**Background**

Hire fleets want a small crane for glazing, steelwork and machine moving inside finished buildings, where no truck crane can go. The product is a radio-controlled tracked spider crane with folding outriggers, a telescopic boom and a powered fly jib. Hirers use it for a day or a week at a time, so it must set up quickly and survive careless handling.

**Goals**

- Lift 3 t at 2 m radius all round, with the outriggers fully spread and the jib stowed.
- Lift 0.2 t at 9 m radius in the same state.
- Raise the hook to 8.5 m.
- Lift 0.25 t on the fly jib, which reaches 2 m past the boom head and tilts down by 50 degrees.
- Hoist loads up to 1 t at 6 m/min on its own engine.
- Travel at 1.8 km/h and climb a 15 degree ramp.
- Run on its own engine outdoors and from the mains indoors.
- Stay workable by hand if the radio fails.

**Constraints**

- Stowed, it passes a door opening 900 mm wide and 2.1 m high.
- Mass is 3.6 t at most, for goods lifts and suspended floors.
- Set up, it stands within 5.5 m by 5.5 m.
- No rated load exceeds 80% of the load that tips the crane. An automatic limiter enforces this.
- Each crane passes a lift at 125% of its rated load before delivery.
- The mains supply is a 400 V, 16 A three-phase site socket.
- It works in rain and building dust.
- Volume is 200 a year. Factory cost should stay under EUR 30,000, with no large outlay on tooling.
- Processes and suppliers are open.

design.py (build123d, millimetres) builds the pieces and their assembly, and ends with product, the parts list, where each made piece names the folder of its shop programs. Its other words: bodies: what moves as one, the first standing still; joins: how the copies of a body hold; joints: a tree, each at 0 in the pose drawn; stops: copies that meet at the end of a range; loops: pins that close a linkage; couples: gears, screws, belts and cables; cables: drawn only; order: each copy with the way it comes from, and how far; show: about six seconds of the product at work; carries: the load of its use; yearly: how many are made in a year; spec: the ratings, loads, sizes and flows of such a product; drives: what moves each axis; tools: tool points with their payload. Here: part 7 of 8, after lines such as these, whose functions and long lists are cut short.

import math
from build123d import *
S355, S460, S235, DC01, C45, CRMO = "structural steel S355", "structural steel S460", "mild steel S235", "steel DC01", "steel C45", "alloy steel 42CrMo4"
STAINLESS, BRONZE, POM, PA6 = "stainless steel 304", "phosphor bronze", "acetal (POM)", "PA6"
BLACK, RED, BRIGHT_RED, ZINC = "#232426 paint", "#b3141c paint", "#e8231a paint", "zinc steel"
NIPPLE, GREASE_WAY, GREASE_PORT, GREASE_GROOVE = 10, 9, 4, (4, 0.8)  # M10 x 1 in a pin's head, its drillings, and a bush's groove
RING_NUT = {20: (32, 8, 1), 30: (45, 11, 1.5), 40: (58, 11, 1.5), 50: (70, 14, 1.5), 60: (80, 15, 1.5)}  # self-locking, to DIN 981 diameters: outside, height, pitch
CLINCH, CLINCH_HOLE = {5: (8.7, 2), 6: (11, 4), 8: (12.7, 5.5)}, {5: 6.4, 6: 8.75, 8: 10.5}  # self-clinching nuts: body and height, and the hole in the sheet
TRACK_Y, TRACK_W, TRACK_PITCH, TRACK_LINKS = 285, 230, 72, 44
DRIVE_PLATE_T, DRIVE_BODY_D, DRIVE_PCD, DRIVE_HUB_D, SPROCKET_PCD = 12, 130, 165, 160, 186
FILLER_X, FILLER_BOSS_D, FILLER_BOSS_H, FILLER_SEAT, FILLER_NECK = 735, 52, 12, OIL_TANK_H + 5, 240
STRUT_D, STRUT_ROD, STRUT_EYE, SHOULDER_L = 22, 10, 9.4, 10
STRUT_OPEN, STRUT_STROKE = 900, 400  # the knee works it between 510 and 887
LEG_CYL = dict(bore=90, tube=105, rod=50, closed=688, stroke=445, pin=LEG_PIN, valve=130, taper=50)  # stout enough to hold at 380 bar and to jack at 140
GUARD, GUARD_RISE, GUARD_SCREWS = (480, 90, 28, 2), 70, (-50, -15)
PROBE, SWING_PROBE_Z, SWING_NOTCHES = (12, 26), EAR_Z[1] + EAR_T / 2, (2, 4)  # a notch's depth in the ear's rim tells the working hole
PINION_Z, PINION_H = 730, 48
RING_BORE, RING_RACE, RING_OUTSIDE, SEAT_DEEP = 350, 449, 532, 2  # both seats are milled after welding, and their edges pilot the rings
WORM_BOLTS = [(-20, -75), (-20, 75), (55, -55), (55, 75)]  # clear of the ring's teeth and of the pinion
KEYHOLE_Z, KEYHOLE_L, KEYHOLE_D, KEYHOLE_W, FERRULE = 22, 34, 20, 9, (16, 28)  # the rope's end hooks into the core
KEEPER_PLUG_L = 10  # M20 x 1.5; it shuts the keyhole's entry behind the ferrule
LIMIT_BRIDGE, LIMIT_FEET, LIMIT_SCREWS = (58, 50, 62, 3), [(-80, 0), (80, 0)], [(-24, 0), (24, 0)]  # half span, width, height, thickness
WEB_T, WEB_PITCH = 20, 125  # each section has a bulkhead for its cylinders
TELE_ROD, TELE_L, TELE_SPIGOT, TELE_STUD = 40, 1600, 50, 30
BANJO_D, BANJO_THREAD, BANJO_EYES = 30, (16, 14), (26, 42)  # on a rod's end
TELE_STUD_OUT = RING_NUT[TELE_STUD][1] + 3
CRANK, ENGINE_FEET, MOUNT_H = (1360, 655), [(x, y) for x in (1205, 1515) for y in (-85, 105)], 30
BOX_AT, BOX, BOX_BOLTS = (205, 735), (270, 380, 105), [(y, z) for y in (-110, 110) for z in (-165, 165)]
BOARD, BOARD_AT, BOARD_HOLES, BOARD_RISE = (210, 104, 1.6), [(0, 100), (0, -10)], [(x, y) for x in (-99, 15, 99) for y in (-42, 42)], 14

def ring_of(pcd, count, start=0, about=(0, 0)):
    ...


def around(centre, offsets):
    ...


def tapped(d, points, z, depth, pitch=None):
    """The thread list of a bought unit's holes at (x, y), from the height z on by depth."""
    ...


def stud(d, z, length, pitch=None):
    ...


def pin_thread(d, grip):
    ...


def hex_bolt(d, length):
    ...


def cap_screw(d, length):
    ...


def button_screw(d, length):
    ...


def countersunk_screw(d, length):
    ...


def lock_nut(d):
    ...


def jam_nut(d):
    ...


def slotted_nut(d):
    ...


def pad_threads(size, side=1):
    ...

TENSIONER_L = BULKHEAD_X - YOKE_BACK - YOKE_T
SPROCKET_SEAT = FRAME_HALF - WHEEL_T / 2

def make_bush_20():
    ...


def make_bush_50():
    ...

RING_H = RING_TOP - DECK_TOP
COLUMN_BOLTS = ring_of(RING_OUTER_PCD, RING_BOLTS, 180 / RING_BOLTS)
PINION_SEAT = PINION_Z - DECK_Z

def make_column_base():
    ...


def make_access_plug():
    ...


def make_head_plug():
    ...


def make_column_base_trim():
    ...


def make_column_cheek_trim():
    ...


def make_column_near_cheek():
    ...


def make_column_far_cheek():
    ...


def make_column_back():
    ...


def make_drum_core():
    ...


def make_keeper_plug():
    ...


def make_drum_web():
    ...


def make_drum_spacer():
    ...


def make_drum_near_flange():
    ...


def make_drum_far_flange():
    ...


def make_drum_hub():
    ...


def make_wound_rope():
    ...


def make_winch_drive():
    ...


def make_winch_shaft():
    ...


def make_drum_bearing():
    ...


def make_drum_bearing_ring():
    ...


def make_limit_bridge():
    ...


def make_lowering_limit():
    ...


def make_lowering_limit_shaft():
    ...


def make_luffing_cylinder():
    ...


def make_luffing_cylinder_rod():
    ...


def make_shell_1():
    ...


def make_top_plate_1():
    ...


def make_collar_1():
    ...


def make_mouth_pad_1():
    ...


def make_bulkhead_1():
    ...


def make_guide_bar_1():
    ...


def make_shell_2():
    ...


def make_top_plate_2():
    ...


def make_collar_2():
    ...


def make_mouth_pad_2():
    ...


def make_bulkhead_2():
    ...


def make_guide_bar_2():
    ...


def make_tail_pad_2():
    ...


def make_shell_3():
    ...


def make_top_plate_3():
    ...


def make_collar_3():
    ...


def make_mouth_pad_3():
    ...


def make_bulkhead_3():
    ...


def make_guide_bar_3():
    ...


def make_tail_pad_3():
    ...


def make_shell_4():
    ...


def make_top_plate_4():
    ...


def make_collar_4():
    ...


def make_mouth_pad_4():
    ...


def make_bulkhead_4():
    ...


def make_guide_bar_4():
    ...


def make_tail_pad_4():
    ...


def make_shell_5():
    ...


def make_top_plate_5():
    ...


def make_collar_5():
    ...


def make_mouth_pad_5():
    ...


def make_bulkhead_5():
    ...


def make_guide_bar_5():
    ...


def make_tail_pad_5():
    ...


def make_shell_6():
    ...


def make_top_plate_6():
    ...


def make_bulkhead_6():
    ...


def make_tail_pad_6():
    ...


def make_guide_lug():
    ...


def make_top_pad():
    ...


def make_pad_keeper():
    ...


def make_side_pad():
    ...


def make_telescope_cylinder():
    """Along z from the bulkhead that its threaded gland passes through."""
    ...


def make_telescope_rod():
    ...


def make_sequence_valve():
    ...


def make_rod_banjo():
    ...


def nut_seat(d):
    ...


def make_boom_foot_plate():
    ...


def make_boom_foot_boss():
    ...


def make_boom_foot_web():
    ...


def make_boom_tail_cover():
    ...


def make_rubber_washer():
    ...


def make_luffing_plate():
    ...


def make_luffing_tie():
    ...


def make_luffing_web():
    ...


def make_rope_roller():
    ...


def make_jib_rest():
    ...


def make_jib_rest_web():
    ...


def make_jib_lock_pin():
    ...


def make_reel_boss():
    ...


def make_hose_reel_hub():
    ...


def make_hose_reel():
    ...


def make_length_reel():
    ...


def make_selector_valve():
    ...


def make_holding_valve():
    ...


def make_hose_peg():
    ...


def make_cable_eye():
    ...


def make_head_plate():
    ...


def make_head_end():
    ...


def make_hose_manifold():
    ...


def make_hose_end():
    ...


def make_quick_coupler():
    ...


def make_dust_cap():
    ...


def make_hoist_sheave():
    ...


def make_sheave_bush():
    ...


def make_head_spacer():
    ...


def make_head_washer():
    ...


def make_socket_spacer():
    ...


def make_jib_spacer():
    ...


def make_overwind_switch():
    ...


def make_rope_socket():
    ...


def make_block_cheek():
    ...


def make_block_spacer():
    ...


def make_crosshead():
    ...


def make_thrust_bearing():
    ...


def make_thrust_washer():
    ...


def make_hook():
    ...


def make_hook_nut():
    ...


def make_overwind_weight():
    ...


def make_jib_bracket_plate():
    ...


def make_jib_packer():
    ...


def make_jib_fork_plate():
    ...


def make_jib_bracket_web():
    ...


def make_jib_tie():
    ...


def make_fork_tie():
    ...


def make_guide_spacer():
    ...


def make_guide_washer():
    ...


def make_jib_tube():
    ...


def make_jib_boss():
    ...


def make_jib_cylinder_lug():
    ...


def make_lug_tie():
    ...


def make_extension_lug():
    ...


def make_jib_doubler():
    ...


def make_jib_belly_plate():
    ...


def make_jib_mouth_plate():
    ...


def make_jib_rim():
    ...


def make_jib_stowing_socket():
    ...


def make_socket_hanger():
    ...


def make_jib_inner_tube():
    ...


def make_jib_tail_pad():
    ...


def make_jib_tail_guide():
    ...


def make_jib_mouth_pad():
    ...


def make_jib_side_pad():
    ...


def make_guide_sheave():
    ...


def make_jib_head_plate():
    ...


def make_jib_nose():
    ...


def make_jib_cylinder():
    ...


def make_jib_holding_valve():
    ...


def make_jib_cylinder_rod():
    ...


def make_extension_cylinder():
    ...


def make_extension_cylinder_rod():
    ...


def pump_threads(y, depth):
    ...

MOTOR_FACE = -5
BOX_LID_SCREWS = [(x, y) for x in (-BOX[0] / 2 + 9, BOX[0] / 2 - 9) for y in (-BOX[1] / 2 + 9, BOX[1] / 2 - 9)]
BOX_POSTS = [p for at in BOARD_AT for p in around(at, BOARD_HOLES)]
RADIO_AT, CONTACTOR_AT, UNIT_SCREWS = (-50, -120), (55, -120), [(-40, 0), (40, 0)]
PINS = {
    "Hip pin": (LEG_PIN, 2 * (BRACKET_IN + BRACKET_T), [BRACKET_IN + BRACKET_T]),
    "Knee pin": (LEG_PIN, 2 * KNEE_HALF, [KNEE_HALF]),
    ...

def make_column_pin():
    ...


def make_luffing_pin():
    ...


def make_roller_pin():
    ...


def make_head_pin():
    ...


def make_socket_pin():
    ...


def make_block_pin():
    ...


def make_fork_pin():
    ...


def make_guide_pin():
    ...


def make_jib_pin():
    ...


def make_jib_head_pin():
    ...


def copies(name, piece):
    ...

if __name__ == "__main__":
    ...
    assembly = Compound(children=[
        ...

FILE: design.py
        *copies("Column base", make_column_base()),  # Column base
        *copies("Access plug", make_access_plug()),  # Access plug
        *copies("Column far cheek", make_column_far_cheek()),  # Column far cheek
        *copies("Column near cheek", make_column_near_cheek()),  # Column near cheek
        *copies("Column back", make_column_back()),  # Column back
        *copies("Column base trim", make_column_base_trim()),  # Column base trim
        *copies("Column cheek trim", make_column_cheek_trim()),  # Column cheek trim
        *copies("Bolt M16x45", hex_bolt(16, 45)),  # Bolt M16x45
        *copies("Drum core", make_drum_core()),  # Drum core
        *copies("Drum far flange", make_drum_far_flange()),  # Drum far flange
        *copies("Drum hub", make_drum_hub()),  # Drum hub
        *copies("Drum web", make_drum_web()),  # Drum web
        *copies("Drum spacer", make_drum_spacer()),  # Drum spacer
        *copies("Drum near flange", make_drum_near_flange()),  # Drum near flange
        *copies("Keeper plug", make_keeper_plug()),  # Keeper plug
        *copies("Wound rope", make_wound_rope()),  # Wound rope
        *copies("Winch drive", make_winch_drive()),  # Winch drive
        *copies("Winch shaft", make_winch_shaft()),  # Winch shaft
        *copies("Cap screw M12x30", cap_screw(12, 30)),  # Cap screw M12x30
        *copies("Drum bearing", make_drum_bearing()),  # Drum bearing
        *copies("Drum bearing ring", make_drum_bearing_ring()),  # Drum bearing ring
        *copies("Limit bridge", make_limit_bridge()),  # Limit bridge
        *copies("Lowering limit", make_lowering_limit()),  # Lowering limit
        *copies("Lowering limit shaft", make_lowering_limit_shaft()),  # Lowering limit shaft
        *copies("Bolt M12x30", hex_bolt(12, 30)),  # Bolt M12x30
        *copies("Shell 6", make_shell_6()),  # Shell 6
        *copies("Bulkhead 6", make_bulkhead_6()),  # Bulkhead 6
        *copies("Top plate 6", make_top_plate_6()),  # Top plate 6
        *copies("Pad keeper", make_pad_keeper()),  # Pad keeper
        *copies("Head plate", make_head_plate()),  # Head plate
        *copies("Head end", make_head_end()),  # Head end
        *copies("Head plug", make_head_plug()),  # Head plug
        *copies("Hose manifold", make_hose_manifold()),  # Hose manifold
        *copies("Tail pad 6", make_tail_pad_6()),  # Tail pad 6
        *copies("Countersunk screw M4x10", countersunk_screw(4, 10)),  # Countersunk screw M4x10
        *copies("Top pad", make_top_pad()),  # Top pad
        *copies("Hoist sheave", make_hoist_sheave()),  # Hoist sheave
        *copies("Sheave bush", make_sheave_bush()),  # Sheave bush
        *copies("Head spacer", make_head_spacer()),  # Head spacer
        *copies("Head washer", make_head_washer()),  # Head washer
        *copies("Head pin", make_head_pin()),  # Head pin
        *copies("Bolt M10x180", hex_bolt(10, 180)),  # Bolt M10x180
        *copies("Lock nut M10", lock_nut(10)),  # Lock nut M10
        *copies("Hose end", make_hose_end()),  # Hose end
        *copies("Quick coupler", make_quick_coupler()),  # Quick coupler
        *copies("Dust cap", make_dust_cap()),  # Dust cap
        *copies("Overwind switch", make_overwind_switch()),  # Overwind switch
        *copies("Cap screw M5x45", cap_screw(5, 45)),  # Cap screw M5x45
        *copies("Rope socket", make_rope_socket()),  # Rope socket
        *copies("Socket spacer", make_socket_spacer()),  # Socket spacer
        *copies("Socket pin", make_socket_pin()),  # Socket pin
        *copies("Ring nut M20", slotted_nut(20)),  # Ring nut M20
        *copies("Shell 5", make_shell_5()),  # Shell 5
        *copies("Bulkhead 5", make_bulkhead_5()),  # Bulkhead 5
        *copies("Top plate 5", make_top_plate_5()),  # Top plate 5
        *copies("Collar 5", make_collar_5()),  # Collar 5
        *copies("Guide lug", make_guide_lug()),  # Guide lug
        *copies("Tail pad 5", make_tail_pad_5()),  # Tail pad 5
        *copies("Side pad", make_side_pad()),  # Side pad
        *copies("Jam nut M16", jam_nut(16)),  # Jam nut M16
        *copies("Bolt M16x25", hex_bolt(16, 25)),  # Bolt M16x25
        *copies("Cable eye", make_cable_eye()),  # Cable eye
        *copies("Guide bar 5", make_guide_bar_5()),  # Guide bar 5
        *copies("Ring nut M50", slotted_nut(50)),  # Ring nut M50
        *copies("Mouth pad 5", make_mouth_pad_5()),  # Mouth pad 5
        *copies("Shell 4", make_shell_4()),  # Shell 4
        *copies("Bulkhead 4", make_bulkhead_4()),  # Bulkhead 4
        *copies("Top plate 4", make_top_plate_4()),  # Top plate 4
        *copies("Collar 4", make_collar_4()),  # Collar 4
        *copies("Tail pad 4", make_tail_pad_4()),  # Tail pad 4
        *copies("Guide bar 4", make_guide_bar_4()),  # Guide bar 4
        *copies("Telescope cylinder", make_telescope_cylinder()),  # Telescope cylinder
        *copies("Telescope rod", make_telescope_rod()),  # Telescope rod
        *copies("Sequence valve", make_sequence_valve()),  # Sequence valve
        *copies("Rod banjo", make_rod_banjo()),  # Rod banjo
        *copies("Mouth pad 4", make_mouth_pad_4()),  # Mouth pad 4
        *copies("Shell 3", make_shell_3()),  # Shell 3
        *copies("Bulkhead 3", make_bulkhead_3()),  # Bulkhead 3
        *copies("Top plate 3", make_top_plate_3()),  # Top plate 3
        *copies("Collar 3", make_collar_3()),  # Collar 3
        *copies("Tail pad 3", make_tail_pad_3()),  # Tail pad 3
        *copies("Guide bar 3", make_guide_bar_3()),  # Guide bar 3
        *copies("Mouth pad 3", make_mouth_pad_3()),  # Mouth pad 3
        *copies("Shell 2", make_shell_2()),  # Shell 2
        *copies("Bulkhead 2", make_bulkhead_2()),  # Bulkhead 2
        *copies("Top plate 2", make_top_plate_2()),  # Top plate 2
        *copies("Collar 2", make_collar_2()),  # Collar 2
        *copies("Hose peg", make_hose_peg()),  # Hose peg
        *copies("Tail pad 2", make_tail_pad_2()),  # Tail pad 2
        *copies("Guide bar 2", make_guide_bar_2()),  # Guide bar 2
        *copies("Mouth pad 2", make_mouth_pad_2()),  # Mouth pad 2
        *copies("Shell 1", make_shell_1()),  # Shell 1
        *copies("Bulkhead 1", make_bulkhead_1()),  # Bulkhead 1
        *copies("Top plate 1", make_top_plate_1()),  # Top plate 1
        *copies("Collar 1", make_collar_1()),  # Collar 1
        *copies("Red guide lug", make_guide_lug()),  # Red guide lug
        *copies("Boom foot plate", make_boom_foot_plate()),  # Boom foot plate
        *copies("Boom foot web", make_boom_foot_web()),  # Boom foot web
        *copies("Boom foot boss", make_boom_foot_boss()),  # Boom foot boss
        *copies("Luffing plate", make_luffing_plate()),  # Luffing plate
        *copies("Luffing web", make_luffing_web()),  # Luffing web
        *copies("Luffing tie", make_luffing_tie()),  # Luffing tie
        *copies("Reel boss", make_reel_boss()),  # Reel boss
        *copies("Jib rest", make_jib_rest()),  # Jib rest
        *copies("Jib rest web", make_jib_rest_web()),  # Jib rest web
        *copies("Bush 50", make_bush_50()),  # Bush 50
        *copies("Guide bar 1", make_guide_bar_1()),  # Guide bar 1
        *copies("Mouth pad 1", make_mouth_pad_1()),  # Mouth pad 1
        *copies("Boom tail cover", make_boom_tail_cover()),  # Boom tail cover
        *copies("Rubber washer", make_rubber_washer()),  # Rubber washer
        *copies("Button screw M6x25", button_screw(6, 25)),  # Button screw M6x25
        *copies("Length reel", make_length_reel()),  # Length reel
        *copies("Selector valve", make_selector_valve()),  # Selector valve
        *copies("Cap screw M8x70", cap_screw(8, 70)),  # Cap screw M8x70
        *copies("Holding valve", make_holding_valve()),  # Holding valve
        *copies("Jib lock pin", make_jib_lock_pin()),  # Jib lock pin
        *copies("Cap screw M8x45", cap_screw(8, 45)),  # Cap screw M8x45
        *copies("Hose reel hub", make_hose_reel_hub()),  # Hose reel hub
        *copies("Hose reel", make_hose_reel()),  # Hose reel
        *copies("Cap screw M20x65", cap_screw(20, 65)),  # Cap screw M20x65
        *copies("Rope roller", make_rope_roller()),  # Rope roller
        *copies("Bush 20", make_bush_20()),  # Bush 20
        *copies("Roller pin", make_roller_pin()),  # Roller pin
        *copies("Column pin", make_column_pin()),  # Column pin
        *copies("Luffing cylinder", make_luffing_cylinder()),  # Luffing cylinder
        *copies("Luffing cylinder rod", make_luffing_cylinder_rod()),  # Luffing cylinder rod
        *copies("Luffing pin", make_luffing_pin()),  # Luffing pin
        *copies("Jib bracket web", make_jib_bracket_web()),  # Jib bracket web
        *copies("Jib bracket plate", make_jib_bracket_plate()),  # Jib bracket plate
        *copies("Jib packer", make_jib_packer()),  # Jib packer
        *copies("Jib fork plate", make_jib_fork_plate()),  # Jib fork plate
        *copies("Jib tie", make_jib_tie()),  # Jib tie
        *copies("Fork tie", make_fork_tie()),  # Fork tie
        *copies("Jib tube", make_jib_tube()),  # Jib tube
        *copies("Jib boss", make_jib_boss()),  # Jib boss
        *copies("Jib cylinder lug", make_jib_cylinder_lug()),  # Jib cylinder lug
        *copies("Lug tie", make_lug_tie()),  # Lug tie
        *copies("Extension lug", make_extension_lug()),  # Extension lug
        *copies("Jib doubler", make_jib_doubler()),  # Jib doubler
        *copies("Jib belly plate", make_jib_belly_plate()),  # Jib belly plate
        *copies("Jib mouth plate", make_jib_mouth_plate()),  # Jib mouth plate
        *copies("Jib rim", make_jib_rim()),  # Jib rim
        *copies("Jib stowing socket", make_jib_stowing_socket()),  # Jib stowing socket
        *copies("Jib inner tube", make_jib_inner_tube()),  # Jib inner tube
        *copies("Jib head plate", make_jib_head_plate()),  # Jib head plate
        *copies("Jib nose", make_jib_nose()),  # Jib nose
        *copies("Socket hanger", make_socket_hanger()),  # Socket hanger
        *copies("Jib spacer", make_jib_spacer()),  # Jib spacer
        *copies("Jib tail pad", make_jib_tail_pad()),  # Jib tail pad
        *copies("Jib tail guide", make_jib_tail_guide()),  # Jib tail guide
        *copies("Jib mouth pad", make_jib_mouth_pad()),  # Jib mouth pad
        *copies("Jib side pad", make_jib_side_pad()),  # Jib side pad
        *copies("Guide sheave", make_guide_sheave()),  # Guide sheave
        *copies("Guide spacer", make_guide_spacer()),  # Guide spacer
        *copies("Guide washer", make_guide_washer()),  # Guide washer
        *copies("Guide pin", make_guide_pin()),  # Guide pin
        *copies("Jib head pin", make_jib_head_pin()),  # Jib head pin
        *copies("Bolt M10x140", hex_bolt(10, 140)),  # Bolt M10x140
        *copies("Bolt M10x160", hex_bolt(10, 160)),  # Bolt M10x160
        *copies("Extension cylinder", make_extension_cylinder()),  # Extension cylinder
        *copies("Extension cylinder rod", make_extension_cylinder_rod()),  # Extension cylinder rod
        *copies("Jib pin", make_jib_pin()),  # Jib pin
        *copies("Jib cylinder", make_jib_cylinder()),  # Jib cylinder
        *copies("Jib cylinder rod", make_jib_cylinder_rod()),  # Jib cylinder rod
        *copies("Jib holding valve", make_jib_holding_valve()),  # Jib holding valve
        *copies("Fork pin", make_fork_pin()),  # Fork pin
        *copies("Crosshead", make_crosshead()),  # Crosshead
        *copies("Hook", make_hook()),  # Hook
        *copies("Thrust bearing", make_thrust_bearing()),  # Thrust bearing
        *copies("Thrust washer", make_thrust_washer()),  # Thrust washer
        *copies("Hook nut", make_hook_nut()),  # Hook nut
        *copies("Block cheek", make_block_cheek()),  # Block cheek
        *copies("Block pin", make_block_pin()),  # Block pin
        *copies("Block spacer", make_block_spacer()),  # Block spacer
        *copies("Bolt M10x100", hex_bolt(10, 100)),  # Bolt M10x100
        *copies("Overwind weight", make_overwind_weight()),  # Overwind weight
    ])

TRAVEL_DRIVE = "travel drive: axial piston motor 12 cm3 with planetary gearbox 37:1 and spring brake, 1200 N m"
LEG_RAM = "hydraulic cylinder 90/50 x 445 with valve pad and bushed cross tubes, 200 bar working, 500 bar holding"
STRUT = f"gas spring with eyes {STRUT_ROD}/{STRUT_D}, stroke {STRUT_STROKE}, length {STRUT_OPEN}, 900 N"
SLEW_RING = "slewing bearing, four-point ball, 564 x 350 x 82, 50Mn, sealed, outer gear module 6, 92 teeth"
SLEW_DRIVE = "slew drive: orbit motor 50 cm3 with dual cross-line relief set to 80 bar, on a self-locking worm gearbox 40:1, 900 N m, splined shaft 8 x 36 x 40"
UNION = "rotary union, 6 oil ways, 250 bar, with an 8-way slip ring and an absolute CAN slew encoder"
WINCH = "winch drive: orbit motor 125 cm3 with planetary gearbox 7:1, disc brake and counterbalance valve, 2600 N m"
DRUM_BEARING = "flange bearing unit UCFL208, 40 mm, self-aligning, sealed, with set screws and grease nipple"
LOWERING_LIMIT = "geared cam limit switch 100:1 for hoist drums, 1 NC with positive opening, 12 mm shaft with tang, IP65"
LUFF_RAM = "hydraulic cylinder 125/70 x 650 with counterbalance valve, two pressure senders and bushed cross tubes, 200 bar"
TELE_RAM = "hydraulic cylinder 55/40 x 1400, threaded gland, fed through its hollow rod, with sequence and holding valves, 200 bar"
HOSE_REEL = "spring-return hose reel for two twin hoses DN6, 9 m, with rotary union"
HOOK = "forged shank hook 3.2 t with latch and locked nut M24"
HOOK_BEARING = "thrust ball bearing 51105, 25 x 42 x 11, 37 kN static, greased"
COUPLER = "quick coupling ISO 7241 A, DN6, M14 x 1.5, with hose tail and tethered dust cap"
JIB_RAM = "hydraulic cylinder 63/42 x 488 with valve pad and bushed cross tubes, 200 bar"
EXT_RAM = "hydraulic cylinder 50/32 x 700 with holding valve and bushed cross tubes, 200 bar"
HINGE = "cabinet hinge 64 x 54, zinc die-cast, stops at 80 degrees"
LATCH = "recessed T-handle latch 92 x 112 with cam and friction detent, stainless"
DISPLAY = "load moment limiter with 5 inch display, two CAN ports, switch inputs and three 10 A safety contacts, 12 V"
TRANSMITTER = "crane radio transmitter 2.4 GHz, six paddles, crane, leg and travel modes, stop button, with its stowing cradle"
STOP = "emergency stop button 22 mm, 40 mm head, twist release, 2 NC, on a square bezel"
TOWER = "folding signal tower 50 mm, green, amber and red LED with buzzer, 12 V"
VALVE = "proportional valve bank, 6 sections with hand levers and spool switches, slew spool 13 L/min, 12 V 1.5 A coils, 200 bar relief, dump valve and carry-over outlet, 40 L/min"
LEG_VALVE = "solenoid valve bank, 4 open-centre sections, 12 V 2 A coils, 210 bar; 40 L/min inlet with a three-way flow regulator set to 14 L/min"

product = {
    "name": "Radio-controlled tracked spider crane, 3 t, with fly jib",
    "yearly": 200,
    "pieces": {
        "Chassis belly": {"folder": "chassis_belly", "material": S355, "finish": BLACK},
        "Chassis side": {"folder": "chassis_side", "material": S355, "finish": BLACK},
        "Ear tie": {"folder": "ear_tie", "material": S355, "finish": BLACK},
        "Tail floor": {"folder": "tail_floor", "material": S355, "finish": BLACK},
        "Chassis end": {"folder": "chassis_end", "material": S355, "finish": BLACK},
        "Chassis deck": {"folder": "chassis_deck", "material": S355, "finish": BLACK},
        "Deck rib": {"folder": "deck_rib", "material": S355, "finish": BLACK},
        "Deck gusset": {"folder": "deck_gusset", "material": S355, "finish": BLACK},
        "Ring guard": {"folder": "ring_guard", "material": DC01, "finish": BLACK},
        "Cross beam": {"folder": "cross_beam", "material": S355, "finish": BLACK},
        "Beam flange": {"folder": "beam_flange", "material": S355, "finish": BLACK},
        "Lower ear": {"folder": "lower_ear", "material": S355, "finish": BLACK},
        "Ear web": {"folder": "ear_web", "material": S355, "finish": BLACK},
        "Upper ear": {"folder": "upper_ear", "material": S355, "finish": BLACK},
        "Kingpin boss": {"folder": "kingpin_boss", "material": S355, "finish": BLACK},
        "Tray floor": {"folder": "tray_floor", "material": S355, "finish": BLACK},
        "Motor pad": {"folder": "motor_pad", "material": S355, "finish": BLACK},
        "Tray skirt": {"folder": "tray_skirt", "material": S355, "finish": BLACK},
        "Tray band": {"folder": "tray_band", "material": S355, "finish": BLACK},
        "Sill": {"folder": "sill", "material": S355, "finish": BLACK},
        "Battery stop": {"folder": "battery_stop", "material": S355, "finish": BLACK},
        "Bush 60": {"folder": "bush_60", "material": CRMO, "finish": "blackened steel"},
        "Deck trim": {"bought": "rubber edge trim, U profile for 20 mm plate", "finish": "black rubber", "grams": 90, "material": "rubber"},
        "Hose window trim": {"bought": "rubber edge trim, U profile for 8 mm plate", "finish": "black rubber", "grams": 55, "material": "rubber"},
        "Suction window trim": {"bought": "rubber edge trim, U profile for 8 mm plate", "finish": "black rubber", "grams": 30, "material": "rubber"},
        "Hose hole trim": {"bought": "rubber edge trim, U profile for 12 mm plate", "finish": "black rubber", "grams": 20, "material": "rubber"},
        "Slew drive": {"bought": SLEW_DRIVE, "finish": "grey paint", "grams": 25200, "threads": tapped(12, WORM_BOLTS, 0, -22)},
        "Slew drive shaft": {"bought": SLEW_DRIVE, "finish": "steel", "grams": 4500, "threads": tapped(12, [(0, 0)], PINION_SEAT + PINION_H - 1, -26)},
        "Bolt M12x40": {"bought": "ISO4017 M12x40", "finish": ZINC},
        "Oil tank hood": {"folder": "oil_tank_hood", "material": DC01, "finish": BLACK},
        "Oil tank side": {"folder": "oil_tank_side", "material": DC01, "finish": BLACK},
        "Oil tank floor": {"folder": "oil_tank_floor", "material": DC01, "finish": BLACK},
        "Tank fitting": {"bought": "weld-in port DN25 with hose tail and dip tube", "finish": "black paint", "grams": 140, "material": "mild steel S235"},
        "Leak oil port": {"bought": "weld-in port DN10 with hose tail", "finish": "steel", "grams": 60, "material": "mild steel S235"},
        "Drain valve": {"bought": "weld-in oil drain socket with capped screw valve for a drain hose", "finish": "steel", "grams": 140, "material": "mild steel S235"},
        "Tank foot bar": {"folder": "tank_foot_bar", "material": S355, "finish": BLACK},
        "Filler boss": {"folder": "filler_boss", "material": S355, "finish": BLACK},
        "Bolt M8x20": {"bought": "ISO4017 M8x20", "finish": ZINC},
        "Oil filler": {"bought": "filler neck with breather cap, dipstick, strainer and bonded seal, M30 x 1.5", "finish": "black plastic", "grams": 450, "threads": stud(30, 0, -FILLER_BOSS_H, 1.5)},
        "Rotary union": {"bought": UNION, "finish": "grey paint", "grams": 9000},
        "Rotary union rotor": {"bought": UNION, "finish": "steel", "grams": 7000},
        "Bolt M10x30": {"bought": "ISO4017 M10x30", "finish": ZINC},
        "Slew ring inner": {"bought": SLEW_RING, "finish": "blackened steel", "grams": 27000},
        "Slew ring gear": {"bought": SLEW_RING, "finish": "blackened steel", "grams": 35000, "threads": tapped(16, COLUMN_BOLTS, RING_H + SEAT_DEEP, -30)},
        "Bolt M16x80": {"bought": "ISO4017 M16x80", "finish": ZINC},
        "Slew pinion": {"folder": "slew_pinion", "material": CRMO, "finish": "blackened steel"},
        "Pinion washer": {"folder": "pinion_washer", "material": S355, "finish": ZINC},
        "Bolt M12x25": {"bought": "ISO4017 M12x25", "finish": ZINC},
        "Pinion cover": {"folder": "pinion_cover", "material": DC01, "finish": BLACK},
        "Bolt M8x16": {"bought": "ISO4017 M8x16", "finish": ZINC},
        "Leg valve bank": {"bought": LEG_VALVE, "finish": ZINC, "grams": 12500},
        "Leg sensor hub": {"bought": "CAN input module, 12 inputs on four sockets, 12 V, IP67", "finish": "black plastic", "grams": 250},
        "Cap screw M8x35": {"bought": "ISO4762 M8x35", "finish": ZINC},
        "Bolt M8x10": {"bought": "ISO4017 M8x10", "finish": ZINC},
        "Engine mount": {"bought": "rubber mount 50 x 30, M10 inside at both ends", "finish": "black rubber", "grams": 130, "threads": tapped(10, [(0, 0)], 0, 13) + tapped(10, [(0, 0)], MOUNT_H, -13)},
        "Bolt M10x20": {"bought": "ISO4017 M10x20", "finish": ZINC},
        "Battery": {"bought": "starter battery 12 V 60 Ah, lead acid", "finish": "black plastic", "grams": 15500},
        "Battery clamp": {"folder": "battery_clamp", "material": DC01, "finish": ZINC},
        "Bolt M8x12": {"bought": "ISO4017 M8x12", "finish": ZINC},
        "Battery fuse": {"bought": "battery terminal clamp with a 40 A bolt-in fuse under a cover", "finish": "red plastic", "grams": 140, "material": "brass C360"},
        "Fuse box": {"bought": "fuse and relay box 12 V: M5 supply and earth studs, eight blade fuses, two 40 A stop relays in series", "finish": "black plastic", "grams": 400},
        "Transmitter cradle": {"bought": TRANSMITTER, "finish": "black plastic", "grams": 200},
        "Transmitter": {"bought": TRANSMITTER, "finish": "yellow plastic", "grams": 1100},
        "Charger": {"bought": "battery charger and supply, 400 V two-phase to 13.8 V 25 A, fused, IP65", "finish": "aluminium", "grams": 1700},
        "Diesel engine": {"bought": "diesel engine, 3 cylinders, 14.7 kW at 3000 rpm, with radiator, silencer, lagged tail pipe, 12 V starter and alternator, SAE A pump drive", "finish": "grey paint", "grams": 118000, "threads": pump_threads(-205, 20)},
        "Engine pump": {"bought": "gear pump 11 cm3, 250 bar, SAE A, with check valve", "finish": "aluminium", "grams": 3600},
        "Cap screw M10x30": {"bought": "ISO4762 M10x30", "finish": ZINC},
        "Bolt M10x22": {"bought": "ISO4017 M10x22", "finish": ZINC},
        "Mains motor": {"bought": "IEC foot motor 112M B3, 4 kW, 1440 rpm, 400 V, hollow shaft with SAE A pump face", "finish": "blue paint", "grams": 41000, "threads": pump_threads(MOTOR_FACE, -20)},
        "Motor pump": {"bought": "gear pump 7 cm3, 250 bar, SAE A, with check valve", "finish": "aluminium", "grams": 3200},
        "Fuel tank hood": {"folder": "fuel_tank_hood", "material": DC01, "finish": BLACK},
        "Fuel tank side": {"folder": "fuel_tank_side", "material": DC01, "finish": BLACK},
        "Fuel tank top": {"folder": "fuel_tank_top", "material": DC01, "finish": BLACK},
        "Fuel tank floor": {"folder": "fuel_tank_floor", "material": DC01, "finish": BLACK},
        "Fuel filler": {"bought": "weld-in filler neck 38 mm with spill cup, vented cap, pick-up and return pipes and level sender", "finish": "black paint", "grams": 650, "material": "mild steel S235"},
        "Heat shield": {"folder": "heat_shield", "material": DC01, "finish": BLACK},
        "Partition": {"folder": "partition", "material": S355, "finish": BLACK},
        "Partition trim": {"bought": "rubber edge trim, U profile for 8 mm plate", "finish": "black rubber", "grams": 55, "material": "rubber"},
        "Valve bank": {"bought": VALVE, "finish": "grey paint", "grams": 24000},
        "Valve lever": {"bought": VALVE, "finish": "black plastic", "grams": 180},
        "Cap screw M8x22": {"bought": "ISO4762 M8x22", "finish": ZINC},
        "Return filter": {"bought": "spin-on return filter 10 micron, 50 L/min, with bypass", "finish": "white paint", "grams": 1300},
        "Cap screw M8x16": {"bought": "ISO4762 M8x16", "finish": ZINC},
        "Control box": {"bought": "control enclosure 270 x 380 x 105, IP54, with mounting posts and eight multi-cable glands", "finish": "grey plastic", "grams": 2200, "threads": tapped(3, BOX_POSTS, BOARD_RISE, -9) + tapped(5, BOX_LID_SCREWS, BOX[2], -14) + tapped(4, around(RADIO_AT, UNIT_SCREWS) + around(CONTACTOR_AT, UNIT_SCREWS), BOARD_RISE, -10)},
        "Button screw M6x10": {"bought": "ISO7380 M6x10", "finish": ZINC},
        "Driver board": {"folder": "driver_board", "material": "FR4", "finish": "green"},
        "Cap screw M3x8": {"bought": "ISO4762 M3x8", "finish": ZINC},
        "Radio receiver": {"bought": "crane radio receiver 2.4 GHz, CAN, with stop relay and aerial socket, 12 V", "finish": "yellow plastic", "grams": 350},
        "Cap screw M4x10": {"bought": "ISO4762 M4x10", "finish": ZINC},
        "Contactor": {"bought": "motor starter 400 V 9 A: contactor with 12 V coil, overload and short-circuit trip", "finish": "white plastic", "grams": 620},
        "Control box lid": {"bought": "lid of the control enclosure, with gasket", "finish": "grey plastic", "grams": 450},
        "Button screw M5x16": {"bought": "ISO7380 M5x16", "finish": ZINC},
        "Far wall": {"folder": "far_wall", "material": DC01, "finish": BLACK},
        "Radiator duct": {"folder": "radiator_duct", "material": DC01, "finish": BLACK},
        "Clinch nut M6": {"bought": "self-clinching nut M6, hardened, with knurled undercut shank", "material": C45, "finish": ZINC, "grams": 2.5, "threads": tapped(6, [(0, 0)], -1.4, CLINCH[6][1] + 1.4)},
        "Clinch nut M5": {"bought": "self-clinching nut M5, hardened, with knurled undercut shank", "material": C45, "finish": ZINC, "grams": 1, "threads": tapped(5, [(0, 0)], -1.4, CLINCH[5][1] + 1.4)},
        "Clinch nut M8": {"bought": "self-clinching nut M8, hardened, with knurled undercut shank", "material": C45, "finish": ZINC, "grams": 4, "threads": tapped(8, [(0, 0)], -1.4, CLINCH[8][1] + 1.4)},
        "Edge trim": {"bought": "rubber edge trim, U profile for 3 mm sheet", "finish": "black rubber", "grams": 40, "material": "rubber"},
        "Duct trim": {"bought": "rubber edge trim, U profile for 3 mm sheet", "finish": "black rubber", "grams": 90, "material": "rubber"},
        "Grille": {"folder": "grille", "material": DC01, "finish": BLACK},
        "Far door": {"folder": "far_door", "material": DC01, "finish": BLACK},
        "Latch dish": {"bought": LATCH, "finish": "stainless steel", "grams": 160},
        "Latch handle": {"bought": LATCH, "finish": "stainless steel", "grams": 110},
        "Button screw M5x6": {"bought": "ISO7380 M5x6", "finish": ZINC},
        "Latch cam": {"bought": LATCH, "finish": "stainless steel", "grams": 45},
        "Hinge leaf": {"bought": HINGE, "finish": "black paint", "grams": 50},
        "Hinge flap": {"bought": HINGE, "finish": "black paint", "grams": 45},
        "Button screw M5x12": {"bought": "ISO7380 M5x12", "finish": ZINC},
        "Button screw M5x10": {"bought": "ISO7380 M5x10", "finish": ZINC},
        "Near wall": {"folder": "near_wall", "material": DC01, "finish": BLACK},
        "Near door": {"folder": "near_door", "material": DC01, "finish": BLACK},
        "Back panel": {"folder": "back_panel", "material": DC01, "finish": BLACK},
        "Button screw M6x12": {"bought": "ISO7380 M6x12", "finish": ZINC},
        "Lock nut M6": {"bought": "ISO7040 M6"},
        "Mains inlet": {"bought": "flanged inlet IEC 60309, 400 V 16 A, 3P + E, IP44", "finish": "#c0281e plastic", "grams": 180},
        "Oil cooler": {"bought": "oil cooler 40 L/min, 70 W/K, with guarded fan 12 V 80 W, 50 C thermostat, temperature sender and bypass", "finish": "black paint", "grams": 4200},
        "Aerial": {"bought": "stud-mount aerial 2.4 GHz, M22, with coaxial lead", "finish": "black plastic", "grams": 90, "threads": stud(22, 0, -14, 1.5)},
        "Earth lug M6": {"bought": "toothed earthing ring lug M6, 2.5 to 6 mm2, tinned", "finish": ZINC, "material": "brass C260", "grams": 3},
        "Earth lug M8": {"bought": "toothed earthing ring lug M8, 2.5 to 6 mm2, tinned", "finish": ZINC, "material": "brass C260", "grams": 3},
        "Dash": {"folder": "dash", "material": DC01, "finish": BLACK},
        "Gauge": {"bought": "panel gauge 52 mm, 12 V (hours, coolant, oil pressure, fuel)", "finish": "chrome", "grams": 120, "threads": stud(52, 0, -30, 1.5)},
        "Gauge nut": {"bought": "ring nut M52 x 1.5", "finish": "black plastic", "grams": 10, "threads": tapped(52, [(0, 0)], 0, 6, 1.5)},
        "Level gauge": {"bought": "tilt indicator 85 mm with two-axis sensor, 12 V", "finish": "white plastic", "grams": 260, "threads": stud(85, 0, -30, 1.5)},
        "Level gauge nut": {"bought": "ring nut M85 x 1.5", "finish": "black plastic", "grams": 20, "threads": tapped(85, [(0, 0)], 0, 6, 1.5)},
        "Key switch": {"bought": "ignition key switch 22 mm, off-run-start, 12 V 30 A", "finish": "chrome", "grams": 110, "threads": stud(22, 0, -18, 1.5)},
        "Switch nut": {"bought": "ring nut M22 x 1.5", "finish": "black plastic", "grams": 4, "threads": tapped(22, [(0, 0)], 0, 6, 1.5)},
        "Rocker switches": {"bought": "snap-in panel with three rocker switches, 12 V 20 A (mode, horn, lamp)", "finish": "black plastic", "grams": 90, "material": "PA6"},
        "Limiter": {"bought": DISPLAY, "finish": "black plastic", "grams": 600},
        "Limiter screen": {"bought": DISPLAY, "finish": "white plastic", "grams": 60},
        "End panel": {"folder": "end_panel", "material": DC01, "finish": BLACK},
        "Stop bezel": {"bought": STOP, "finish": "grey plastic", "grams": 90, "threads": stud(22, 0, -18, 1.5)},
        "Stop button": {"bought": STOP, "finish": "#e0301e plastic", "grams": 20},
        "Access plate": {"folder": "access_plate", "material": DC01, "finish": BLACK},
        "Switch panel": {"bought": "CAN keypad, ten momentary keys in two rows, with gasket and four-core lead, 12 V, IP67", "finish": "black plastic", "grams": 250},
        "Roof": {"folder": "roof", "material": DC01, "finish": BLACK},
        "Filler grommet": {"bought": "grommet for a 60 mm hole, 54 mm inside, NBR", "finish": "black rubber", "material": "rubber NBR", "grams": 10},
        "Tower foot": {"bought": TOWER, "finish": "white plastic", "grams": 200},
        "Green lens": {"bought": TOWER, "finish": "#17a84b plastic", "grams": 30},
        "Amber lens": {"bought": TOWER, "finish": "#f5a800 plastic", "grams": 30},
        "Red lens": {"bought": TOWER, "finish": "#e0301e plastic", "grams": 30},
        "Tower cap": {"bought": TOWER, "finish": "white plastic", "grams": 30},
        "Work lamp": {"bought": "LED work lamp 12 V 27 W with bracket", "finish": "black paint", "grams": 550},
        "Bracket web": {"folder": "bracket_web", "material": S355, "finish": BLACK},
        "Lower jaw": {"folder": "lower_jaw", "material": S355, "finish": BLACK},
        "Upper jaw": {"folder": "upper_jaw", "material": S355, "finish": BLACK},
        "Bracket cheek": {"folder": "bracket_cheek", "material": S355, "finish": BLACK},
        "Throat rib": {"folder": "throat_rib", "material": S355, "finish": BLACK},
        "Inductive sensor": {"bought": "inductive distance sensor M12 x 1, short, 0 to 6 mm, 4 to 20 mA, IP67", "finish": "stainless steel", "grams": 20, "threads": stud(PROBE[0], 0, PROBE[1], 1)},
        "Sensor nut": {"bought": "thin sensor nut M12 x 1, 17 across flats", "finish": "stainless steel", "grams": 4, "threads": tapped(PROBE[0], [(0, 0)], 0, 4, 1)},
        "Tilt sensor": {"bought": "inclination sensor 360 degrees, CAN, 12 V, IP67", "finish": "black plastic", "grams": 50},
        "Cap screw M5x20": {"bought": "ISO4762 M5x20", "finish": ZINC},
        "Kingpin": {"folder": "kingpin", "material": CRMO, "finish": ZINC, "threads": pin_thread(*PINS["Kingpin"][:2])},
        "Ring nut M60": {"bought": "self-locking slotted ring nut M60 x 1.5", "material": S235, "finish": ZINC, "grams": 230, "threads": tapped(60, [(0, 0)], 0, RING_NUT[60][1], 1.5)},
        "Grease nipple": {"bought": "grease nipple DIN 71412 A, M10 x 1", "finish": ZINC, "grams": 7, "threads": stud(NIPPLE, 0, -5.5, 1)},
        "Cap screw M16x45": {"bought": "ISO4762 M16x45", "finish": ZINC},
        "Swing lock pin": {"bought": "detent pin 20 x 65 with ring", "finish": ZINC, "grams": 290},
        "Leg arm": {"folder": "leg_arm", "material": S355, "finish": BLACK},
        "Hip boss": {"folder": "hip_boss", "material": S355, "finish": BLACK},
        "Knee plate": {"folder": "knee_plate", "material": S355, "finish": BLACK},
        "Knee doubler": {"folder": "knee_doubler", "material": S355, "finish": BLACK},
        "Knee cap": {"folder": "knee_cap", "material": S355, "finish": BLACK},
        "Strut lug": {"folder": "strut_lug", "material": S355, "finish": BLACK},
        "Fold stop": {"folder": "fold_stop", "material": S355, "finish": BLACK},
        "Bush 40": {"folder": "bush_40", "material": BRONZE, "finish": "bronze"},
        "Hip pin": {"folder": "hip_pin", "material": CRMO, "finish": ZINC, "threads": pin_thread(*PINS["Hip pin"][:2])},
        "Ring nut M40": {"bought": "self-locking slotted ring nut M40 x 1.5", "material": S235, "finish": ZINC, "grams": 100, "threads": tapped(40, [(0, 0)], 0, RING_NUT[40][1], 1.5)},
        "Shin": {"folder": "shin", "material": S460, "finish": BLACK},

        "Shin lug": {"folder": "shin_lug", "material": S355, "finish": BLACK},
        "Lug doubler": {"folder": "lug_doubler", "material": S355, "finish": BLACK},
        "Knee boss": {"folder": "knee_boss", "material": S355, "finish": BLACK},
        "Shin doubler": {"folder": "shin_doubler", "material": S355, "finish": BLACK},
        "Stop pad": {"folder": "stop_pad", "material": S355, "finish": BLACK},
        "Inner leg": {"folder": "inner_leg", "material": S355, "finish": BLACK},
        "Inner leg end": {"folder": "inner_leg_end", "material": S355, "finish": BLACK},
        "Leg handle": {"folder": "leg_handle", "material": S355, "finish": BLACK},
        "Cap screw M10x25": {"bought": "ISO4762 M10x25", "finish": ZINC},
        "Leg lock pin": {"bought": "detent pin 25 x 125 with ring", "finish": ZINC, "grams": 660},
        "Foot plate": {"folder": "foot_plate", "material": S355, "finish": BLACK},
        "Foot rib": {"folder": "foot_rib", "material": S355, "finish": BLACK},
        "Foot pin": {"folder": "foot_pin", "material": CRMO, "finish": ZINC, "threads": pin_thread(*PINS["Foot pin"][:2])},
        "Ring nut M30": {"bought": "self-locking slotted ring nut M30 x 1.5", "material": S235, "finish": ZINC, "grams": 60, "threads": tapped(30, [(0, 0)], 0, RING_NUT[30][1], 1.5)},
        "Knee pin": {"folder": "knee_pin", "material": CRMO, "finish": ZINC, "threads": pin_thread(*PINS["Knee pin"][:2])},
        "Leg eye pin": {"folder": "leg_eye_pin", "material": CRMO, "finish": ZINC, "threads": pin_thread(*PINS["Leg eye pin"][:2])},
        "Knee lock pin": {"bought": "detent pin 40 x 170 with ring and chain, 42CrMo4", "finish": ZINC, "grams": 2000},
        "Gas strut": {"bought": STRUT, "finish": "black paint", "grams": 400},
        "Gas strut rod": {"bought": STRUT, "finish": "chrome", "grams": 300},
        "Shoulder screw": {"bought": "shoulder screw ISO7379 8 x 10, M6", "finish": "blackened steel", "grams": 11, "threads": stud(6, -SHOULDER_L, -11)},
        "Leg cylinder": {"bought": LEG_RAM, "finish": "black paint", "grams": 18500, "threads": pad_threads(LEG_CYL)},
        "Leg cylinder rod": {"bought": LEG_RAM, "finish": "chrome", "grams": 12500, "threads": tapped(6, [(x, 0) for x in GUARD_SCREWS], GUARD_RISE, -10)},
        "Leg lock valve": {"bought": "flange-mounted double lock valve in steel, with ground pressure switch, 500 bar holding", "finish": ZINC, "grams": 750},
        "Rod guard": {"folder": "rod_guard", "material": DC01, "finish": RED},
        "Track frame far half": {"folder": "track_frame_far_half", "material": S355, "finish": BLACK},
        "Track frame near half": {"folder": "track_frame_near_half", "material": S355, "finish": BLACK},
        "Track bulkhead": {"folder": "track_bulkhead", "material": S355, "finish": BLACK},
        "Yoke rail": {"folder": "yoke_rail", "material": S355, "finish": BLACK},
        "Frame pad": {"folder": "frame_pad", "material": S355, "finish": BLACK},
        "Cover nut plate": {"folder": "cover_nut_plate", "material": S355, "finish": BLACK},
        "Drive plate": {"folder": "drive_plate", "material": S355, "finish": BLACK},
        "Drive rib": {"folder": "drive_rib", "material": S355, "finish": BLACK},
        "Yoke bridge": {"folder": "yoke_bridge", "material": S355, "finish": BLACK},
        "Yoke arm": {"folder": "yoke_arm", "material": S355, "finish": BLACK},
        "Track tensioner": {"bought": "track tensioner, recoil spring 20 kN with grease cylinder", "finish": "black paint", "grams": 5500, "threads": tapped(16, [(0, 0)], 0, 26) + tapped(16, [(0, 0)], TENSIONER_L, -26)},
        "Bolt M16x30": {"bought": "ISO4017 M16x30", "finish": ZINC},
        "Idler hub": {"folder": "idler_hub", "material": S355, "finish": BLACK},
        "Idler wheel": {"folder": "idler_wheel", "material": S355, "finish": BLACK},
        "Bush 30": {"folder": "bush_30", "material": BRONZE, "finish": "bronze"},
        "Wheel shaft": {"folder": "wheel_shaft", "material": CRMO, "finish": ZINC},
        "Idler shaft": {"folder": "idler_shaft", "material": CRMO, "finish": ZINC},
        "Wheel seal": {"bought": "shaft seal DIN 3760 AS 30 x 40 x 7, NBR, with dust lip", "finish": "black rubber", "material": "rubber NBR", "grams": 8},
        "Roller hub": {"folder": "roller_hub", "material": S355, "finish": BLACK},
        "Roller wheel": {"folder": "roller_wheel", "material": S355, "finish": BLACK},
        "Travel motor": {"bought": TRAVEL_DRIVE, "finish": "black paint", "grams": 14000, "threads": tapped(12, ring_of(DRIVE_PCD, 6), 0, 14)},
        "Travel hub": {"bought": TRAVEL_DRIVE, "finish": "black paint", "grams": 15000, "threads": tapped(10, ring_of(SPROCKET_PCD, 8), SPROCKET_SEAT, -16)},
        "Cap screw M12x25": {"bought": "ISO4762 M12x25", "finish": ZINC},
        "Sprocket": {"folder": "sprocket", "material": C45, "finish": BLACK},
        "Cap screw M10x40": {"bought": "ISO4762 M10x40", "finish": ZINC},
        "Drive cover": {"folder": "drive_cover", "material": S355, "finish": BLACK},
        "Rubber track": {"bought": f"rubber track {TRACK_W} x {TRACK_PITCH} x {TRACK_LINKS}, endless belt with steel cords and core bars", "finish": "black rubber", "grams": 56000, "material": "rubber"},
        "Column base": {"folder": "column_base", "material": S355, "finish": BLACK},
        "Access plug": {"bought": "ribbed blanking plug for a 38 mm hole, EPDM", "finish": "black rubber", "material": "rubber", "grams": 8},
        "Column far cheek": {"folder": "column_far_cheek", "material": S355, "finish": BLACK},
        "Column near cheek": {"folder": "column_near_cheek", "material": S355, "finish": BLACK},
        "Column back": {"folder": "column_back", "material": S355, "finish": BLACK},
        "Column base trim": {"bought": "rubber edge trim, U profile for 20 mm plate", "finish": "black rubber", "grams": 80, "material": "rubber"},
        "Column cheek trim": {"bought": "rubber edge trim, U profile for 15 mm plate", "finish": "black rubber", "grams": 35, "material": "rubber"},
        "Bolt M16x45": {"bought": "ISO4017 M16x45", "finish": ZINC},
        "Drum core": {"folder": "drum_core", "material": S355, "finish": "yellow paint"},
        "Drum far flange": {"folder": "drum_far_flange", "material": S355, "finish": "yellow paint"},
        "Drum hub": {"folder": "drum_hub", "material": S355, "finish": "yellow paint"},
        "Drum web": {"folder": "drum_web", "material": S355, "finish": BLACK},
        "Drum spacer": {"folder": "drum_spacer", "material": S355, "finish": ZINC},
        "Drum near flange": {"folder": "drum_near_flange", "material": S355, "finish": "yellow paint"},
        "Keeper plug": {"bought": "hexagon socket screw plug DIN 906, M20 x 1.5", "material": S235, "finish": ZINC, "grams": 20, "threads": stud(KEYHOLE_D, 0, -KEEPER_PLUG_L, 1.5)},
        "Wound rope": {"bought": "steel wire rope 8 mm x 45 m, rotation resistant, with a pressed end stop", "finish": "steel", "grams": 11000},
        "Winch drive": {"bought": WINCH, "finish": "black paint", "grams": 21000},
        "Winch shaft": {"bought": WINCH, "finish": "steel", "grams": 4000},
        "Cap screw M12x30": {"bought": "ISO4762 M12x30", "finish": ZINC},
        "Drum bearing": {"bought": DRUM_BEARING, "finish": "black paint", "grams": 1000},
        "Drum bearing ring": {"bought": DRUM_BEARING, "finish": "steel", "grams": 500},
        "Limit bridge": {"folder": "limit_bridge", "material": DC01, "finish": BLACK},
        "Lowering limit": {"bought": LOWERING_LIMIT, "finish": "black plastic", "grams": 350, "threads": tapped(5, LIMIT_SCREWS, 0, 10)},
        "Lowering limit shaft": {"bought": LOWERING_LIMIT, "finish": "stainless steel", "grams": 50},
        "Bolt M12x30": {"bought": "ISO4017 M12x30", "finish": ZINC},
        "Shell 6": {"folder": "shell_6", "material": S355, "finish": BLACK},
        "Bulkhead 6": {"folder": "bulkhead_6", "material": S355, "finish": BLACK},
        "Top plate 6": {"folder": "top_plate_6", "material": S355, "finish": BLACK},
        "Pad keeper": {"folder": "pad_keeper", "material": S355, "finish": BLACK},
        "Head plate": {"folder": "head_plate", "material": S355, "finish": RED},
        "Head end": {"folder": "head_end", "material": S355, "finish": RED},
        "Head plug": {"bought": "ribbed blanking plug for a 70 mm hole, EPDM", "finish": "black rubber", "material": "rubber", "grams": 20},
        "Hose manifold": {"folder": "hose_manifold", "material": S355, "finish": RED},
        "Tail pad 6": {"folder": "tail_pad_6", "material": POM, "finish": "white plastic"},
        "Countersunk screw M4x10": {"bought": "ISO10642 M4x10", "finish": ZINC},
        "Top pad": {"folder": "top_pad", "material": POM, "finish": "white plastic"},
        "Hoist sheave": {"folder": "hoist_sheave", "material": PA6, "finish": "black plastic"},
        "Sheave bush": {"folder": "sheave_bush", "material": BRONZE, "finish": "bronze"},
        "Head spacer": {"folder": "head_spacer", "material": S355, "finish": ZINC},
        "Head washer": {"folder": "head_washer", "material": S355, "finish": ZINC},
        "Head pin": {"folder": "head_pin", "material": CRMO, "finish": ZINC, "threads": pin_thread(*PINS["Head pin"][:2])},
        "Bolt M10x180": {"bought": "ISO4017 M10x180", "finish": ZINC},
        "Lock nut M10": {"bought": "ISO7040 M10"},
        "Hose end": {"bought": "hose end DN6, M14 x 1.5, with bonded seal", "finish": ZINC, "grams": 70, "threads": stud(14, 0, -12, 1.5)},
        "Quick coupler": {"bought": COUPLER, "finish": ZINC, "grams": 170, "threads": stud(14, 0, -12, 1.5)},
        "Dust cap": {"bought": COUPLER, "finish": "red plastic", "material": "PVC", "grams": 8},
        "Overwind switch": {"bought": "anti two-block limit switch with pull eye, 1 NC + 1 NO, IP67", "finish": "white plastic", "grams": 350},
        "Cap screw M5x45": {"bought": "ISO4762 M5x45", "finish": ZINC},
        "Rope socket": {"bought": "wedge socket for 8 mm rope, with link", "finish": ZINC, "grams": 1300},
        "Socket spacer": {"folder": "socket_spacer", "material": S355, "finish": ZINC},
        "Socket pin": {"folder": "socket_pin", "material": CRMO, "finish": ZINC, "threads": pin_thread(*PINS["Socket pin"][:2])},
        "Ring nut M20": {"bought": "self-locking slotted ring nut M20 x 1", "material": S235, "finish": ZINC, "grams": 25, "threads": tapped(20, [(0, 0)], 0, RING_NUT[20][1], 1)},
        "Shell 5": {"folder": "shell_5", "material": S355, "finish": BLACK},
        "Bulkhead 5": {"folder": "bulkhead_5", "material": S355, "finish": BLACK},
        "Top plate 5": {"folder": "top_plate_5", "material": S355, "finish": BLACK},
        "Collar 5": {"folder": "collar_5", "material": S355, "finish": BLACK},
        "Guide lug": {"folder": "guide_lug", "material": S355, "finish": BLACK},
        "Tail pad 5": {"folder": "tail_pad_5", "material": POM, "finish": "white plastic"},
        "Side pad": {"folder": "side_pad", "material": POM, "finish": "white plastic"},
        "Jam nut M16": {"bought": "ISO4035 M16", "finish": ZINC},
        "Bolt M16x25": {"bought": "ISO4017 M16x25", "finish": ZINC},
        "Cable eye": {"bought": "eye bolt DIN580 M8, short shank", "finish": ZINC, "grams": 50, "threads": stud(8, 0, -8)},
        "Guide bar 5": {"folder": "guide_bar_5", "material": S355, "finish": ZINC},
        "Ring nut M50": {"bought": "self-locking slotted ring nut M50 x 1.5", "material": S235, "finish": ZINC, "grams": 175, "threads": tapped(50, [(0, 0)], 0, RING_NUT[50][1], 1.5)},
        "Mouth pad 5": {"folder": "mouth_pad_5", "material": BRONZE, "finish": "bronze"},
        "Shell 4": {"folder": "shell_4", "material": S355, "finish": BLACK},
        "Bulkhead 4": {"folder": "bulkhead_4", "material": S355, "finish": BLACK},
        "Top plate 4": {"folder": "top_plate_4", "material": S355, "finish": BLACK},
        "Collar 4": {"folder": "collar_4", "material": S355, "finish": BLACK},
        "Tail pad 4": {"folder": "tail_pad_4", "material": POM, "finish": "white plastic"},
        "Guide bar 4": {"folder": "guide_bar_4", "material": S355, "finish": ZINC},
        "Telescope cylinder": {"bought": TELE_RAM, "finish": "black paint", "grams": 14000, "threads": nut_seat(TELE_SPIGOT)},
        "Telescope rod": {"bought": TELE_RAM, "finish": "chrome", "grams": 10500, "threads": nut_seat(TELE_STUD) + tapped(BANJO_THREAD[0], [(0, 0)], -WEB_T - TELE_STUD_OUT, BANJO_THREAD[1] + 3, 1.5)},
        "Sequence valve": {"bought": TELE_RAM, "finish": "black paint", "grams": 450},
        "Rod banjo": {"bought": "coaxial twin banjo fitting M16 x 1.5 for 10 mm pipe, with bonded seals, 250 bar", "finish": ZINC, "grams": 200, "threads": stud(BANJO_THREAD[0], 0, -BANJO_THREAD[1], 1.5)},
        "Mouth pad 4": {"folder": "mouth_pad_4", "material": BRONZE, "finish": "bronze"},
        "Shell 3": {"folder": "shell_3", "material": S355, "finish": BLACK},
        "Bulkhead 3": {"folder": "bulkhead_3", "material": S355, "finish": BLACK},
        "Top plate 3": {"folder": "top_plate_3", "material": S355, "finish": BLACK},
        "Collar 3": {"folder": "collar_3", "material": S355, "finish": BLACK},
        "Tail pad 3": {"folder": "tail_pad_3", "material": POM, "finish": "white plastic"},
        "Guide bar 3": {"folder": "guide_bar_3", "material": S355, "finish": ZINC},
        "Mouth pad 3": {"folder": "mouth_pad_3", "material": BRONZE, "finish": "bronze"},
        "Shell 2": {"folder": "shell_2", "material": S355, "finish": BLACK},
        "Bulkhead 2": {"folder": "bulkhead_2", "material": S355, "finish": BLACK},
        "Top plate 2": {"folder": "top_plate_2", "material": S355, "finish": BLACK},
        "Collar 2": {"folder": "collar_2", "material": S355, "finish": BLACK},
        "Hose peg": {"folder": "hose_peg", "material": STAINLESS, "finish": "stainless steel"},
        "Tail pad 2": {"folder": "tail_pad_2", "material": POM, "finish": "white plastic"},
        "Guide bar 2": {"folder": "guide_bar_2", "material": S355, "finish": ZINC},
        "Mouth pad 2": {"folder": "mouth_pad_2", "material": BRONZE, "finish": "bronze"},
        "Shell 1": {"folder": "shell_1", "material": S355, "finish": RED},
        "Bulkhead 1": {"folder": "bulkhead_1", "material": S355, "finish": RED},
        "Top plate 1": {"folder": "top_plate_1", "material": S355, "finish": RED},
        "Collar 1": {"folder": "collar_1", "material": S355, "finish": RED},
        "Red guide lug": {"folder": "guide_lug", "material": S355, "finish": RED},
        "Boom foot plate": {"folder": "boom_foot_plate", "material": S355, "finish": RED},
        "Boom foot web": {"folder": "boom_foot_web", "material": S355, "finish": RED},
        "Boom foot boss": {"folder": "boom_foot_boss", "material": S355, "finish": RED},
        "Luffing plate": {"folder": "luffing_plate", "material": S355, "finish": RED},
        "Luffing web": {"folder": "luffing_web", "material": S355, "finish": RED},
        "Luffing tie": {"folder": "luffing_tie", "material": S355, "finish": RED},
        "Reel boss": {"folder": "reel_boss", "material": S355, "finish": RED},
        "Jib rest": {"folder": "jib_rest", "material": S355, "finish": RED},
        "Jib rest web": {"folder": "jib_rest_web", "material": S355, "finish": RED},
        "Bush 50": {"folder": "bush_50", "material": BRONZE, "finish": "bronze"},
        "Guide bar 1": {"folder": "guide_bar_1", "material": S355, "finish": ZINC},
        "Mouth pad 1": {"folder": "mouth_pad_1", "material": BRONZE, "finish": "bronze"},
        "Boom tail cover": {"folder": "boom_tail_cover", "material": DC01, "finish": RED},
        "Rubber washer": {"bought": "self-adhesive rubber washer 6.6 x 18 x 3, EPDM", "finish": "black rubber", "material": "rubber EPDM", "grams": 1},
        "Button screw M6x25": {"bought": "ISO7380 M6x25", "finish": ZINC},
        "Length reel": {"bought": "boom length and angle sensor, cable reel 10 m with six cores, two pressure inputs, CAN, 12 V", "finish": "black plastic", "grams": 5500},
        "Selector valve": {"bought": "solenoid selector valve, 8 ways, two 12 V 2 A coils, 250 bar", "finish": ZINC, "grams": 4200},
        "Cap screw M8x70": {"bought": "ISO4762 M8x70", "finish": ZINC},
        "Holding valve": {"bought": "counterbalance valve, double, G3/8, 250 bar", "finish": "brass", "grams": 1600},
        "Jib lock pin": {"bought": "detent pin 25 x 150 with ring", "finish": ZINC, "grams": 750},
        "Cap screw M8x45": {"bought": "ISO4762 M8x45", "finish": ZINC},
        "Hose reel hub": {"bought": HOSE_REEL, "finish": "black paint", "grams": 7000},
        "Hose reel": {"bought": HOSE_REEL, "finish": "black paint", "grams": 21000},
        "Cap screw M20x65": {"bought": "ISO4762 M20x65", "finish": ZINC},
        "Rope roller": {"folder": "rope_roller", "material": C45, "finish": ZINC},
        "Bush 20": {"bought": "wrapped bush ISO 3547, 20 x 23 x 20, bronze with PTFE lining, maintenance-free", "finish": BRONZE, "material": BRONZE, "grams": 16},
        "Roller pin": {"folder": "roller_pin", "material": CRMO, "finish": ZINC, "threads": pin_thread(*PINS["Roller pin"][:2])},
        "Column pin": {"folder": "column_pin", "material": CRMO, "finish": ZINC, "threads": pin_thread(*PINS["Column pin"][:2])},
        "Luffing cylinder": {"bought": LUFF_RAM, "finish": "black paint", "grams": 42500},
        "Luffing cylinder rod": {"bought": LUFF_RAM, "finish": "chrome", "grams": 32000},
        "Luffing pin": {"folder": "luffing_pin", "material": CRMO, "finish": ZINC, "threads": pin_thread(*PINS["Luffing pin"][:2])},
        "Jib bracket web": {"folder": "jib_bracket_web", "material": S355, "finish": BLACK},
        "Jib bracket plate": {"folder": "jib_bracket_plate", "material": S355, "finish": BLACK},
        "Jib packer": {"folder": "jib_packer", "material": S355, "finish": BLACK},
        "Jib fork plate": {"folder": "jib_fork_plate", "material": S355, "finish": BLACK},
        "Jib tie": {"folder": "jib_tie", "material": STAINLESS, "finish": "stainless steel"},
        "Fork tie": {"folder": "fork_tie", "material": S355, "finish": BLACK},
        "Jib tube": {"folder": "jib_tube", "material": S355, "finish": BLACK},
        "Jib boss": {"folder": "jib_boss", "material": S355, "finish": BLACK},
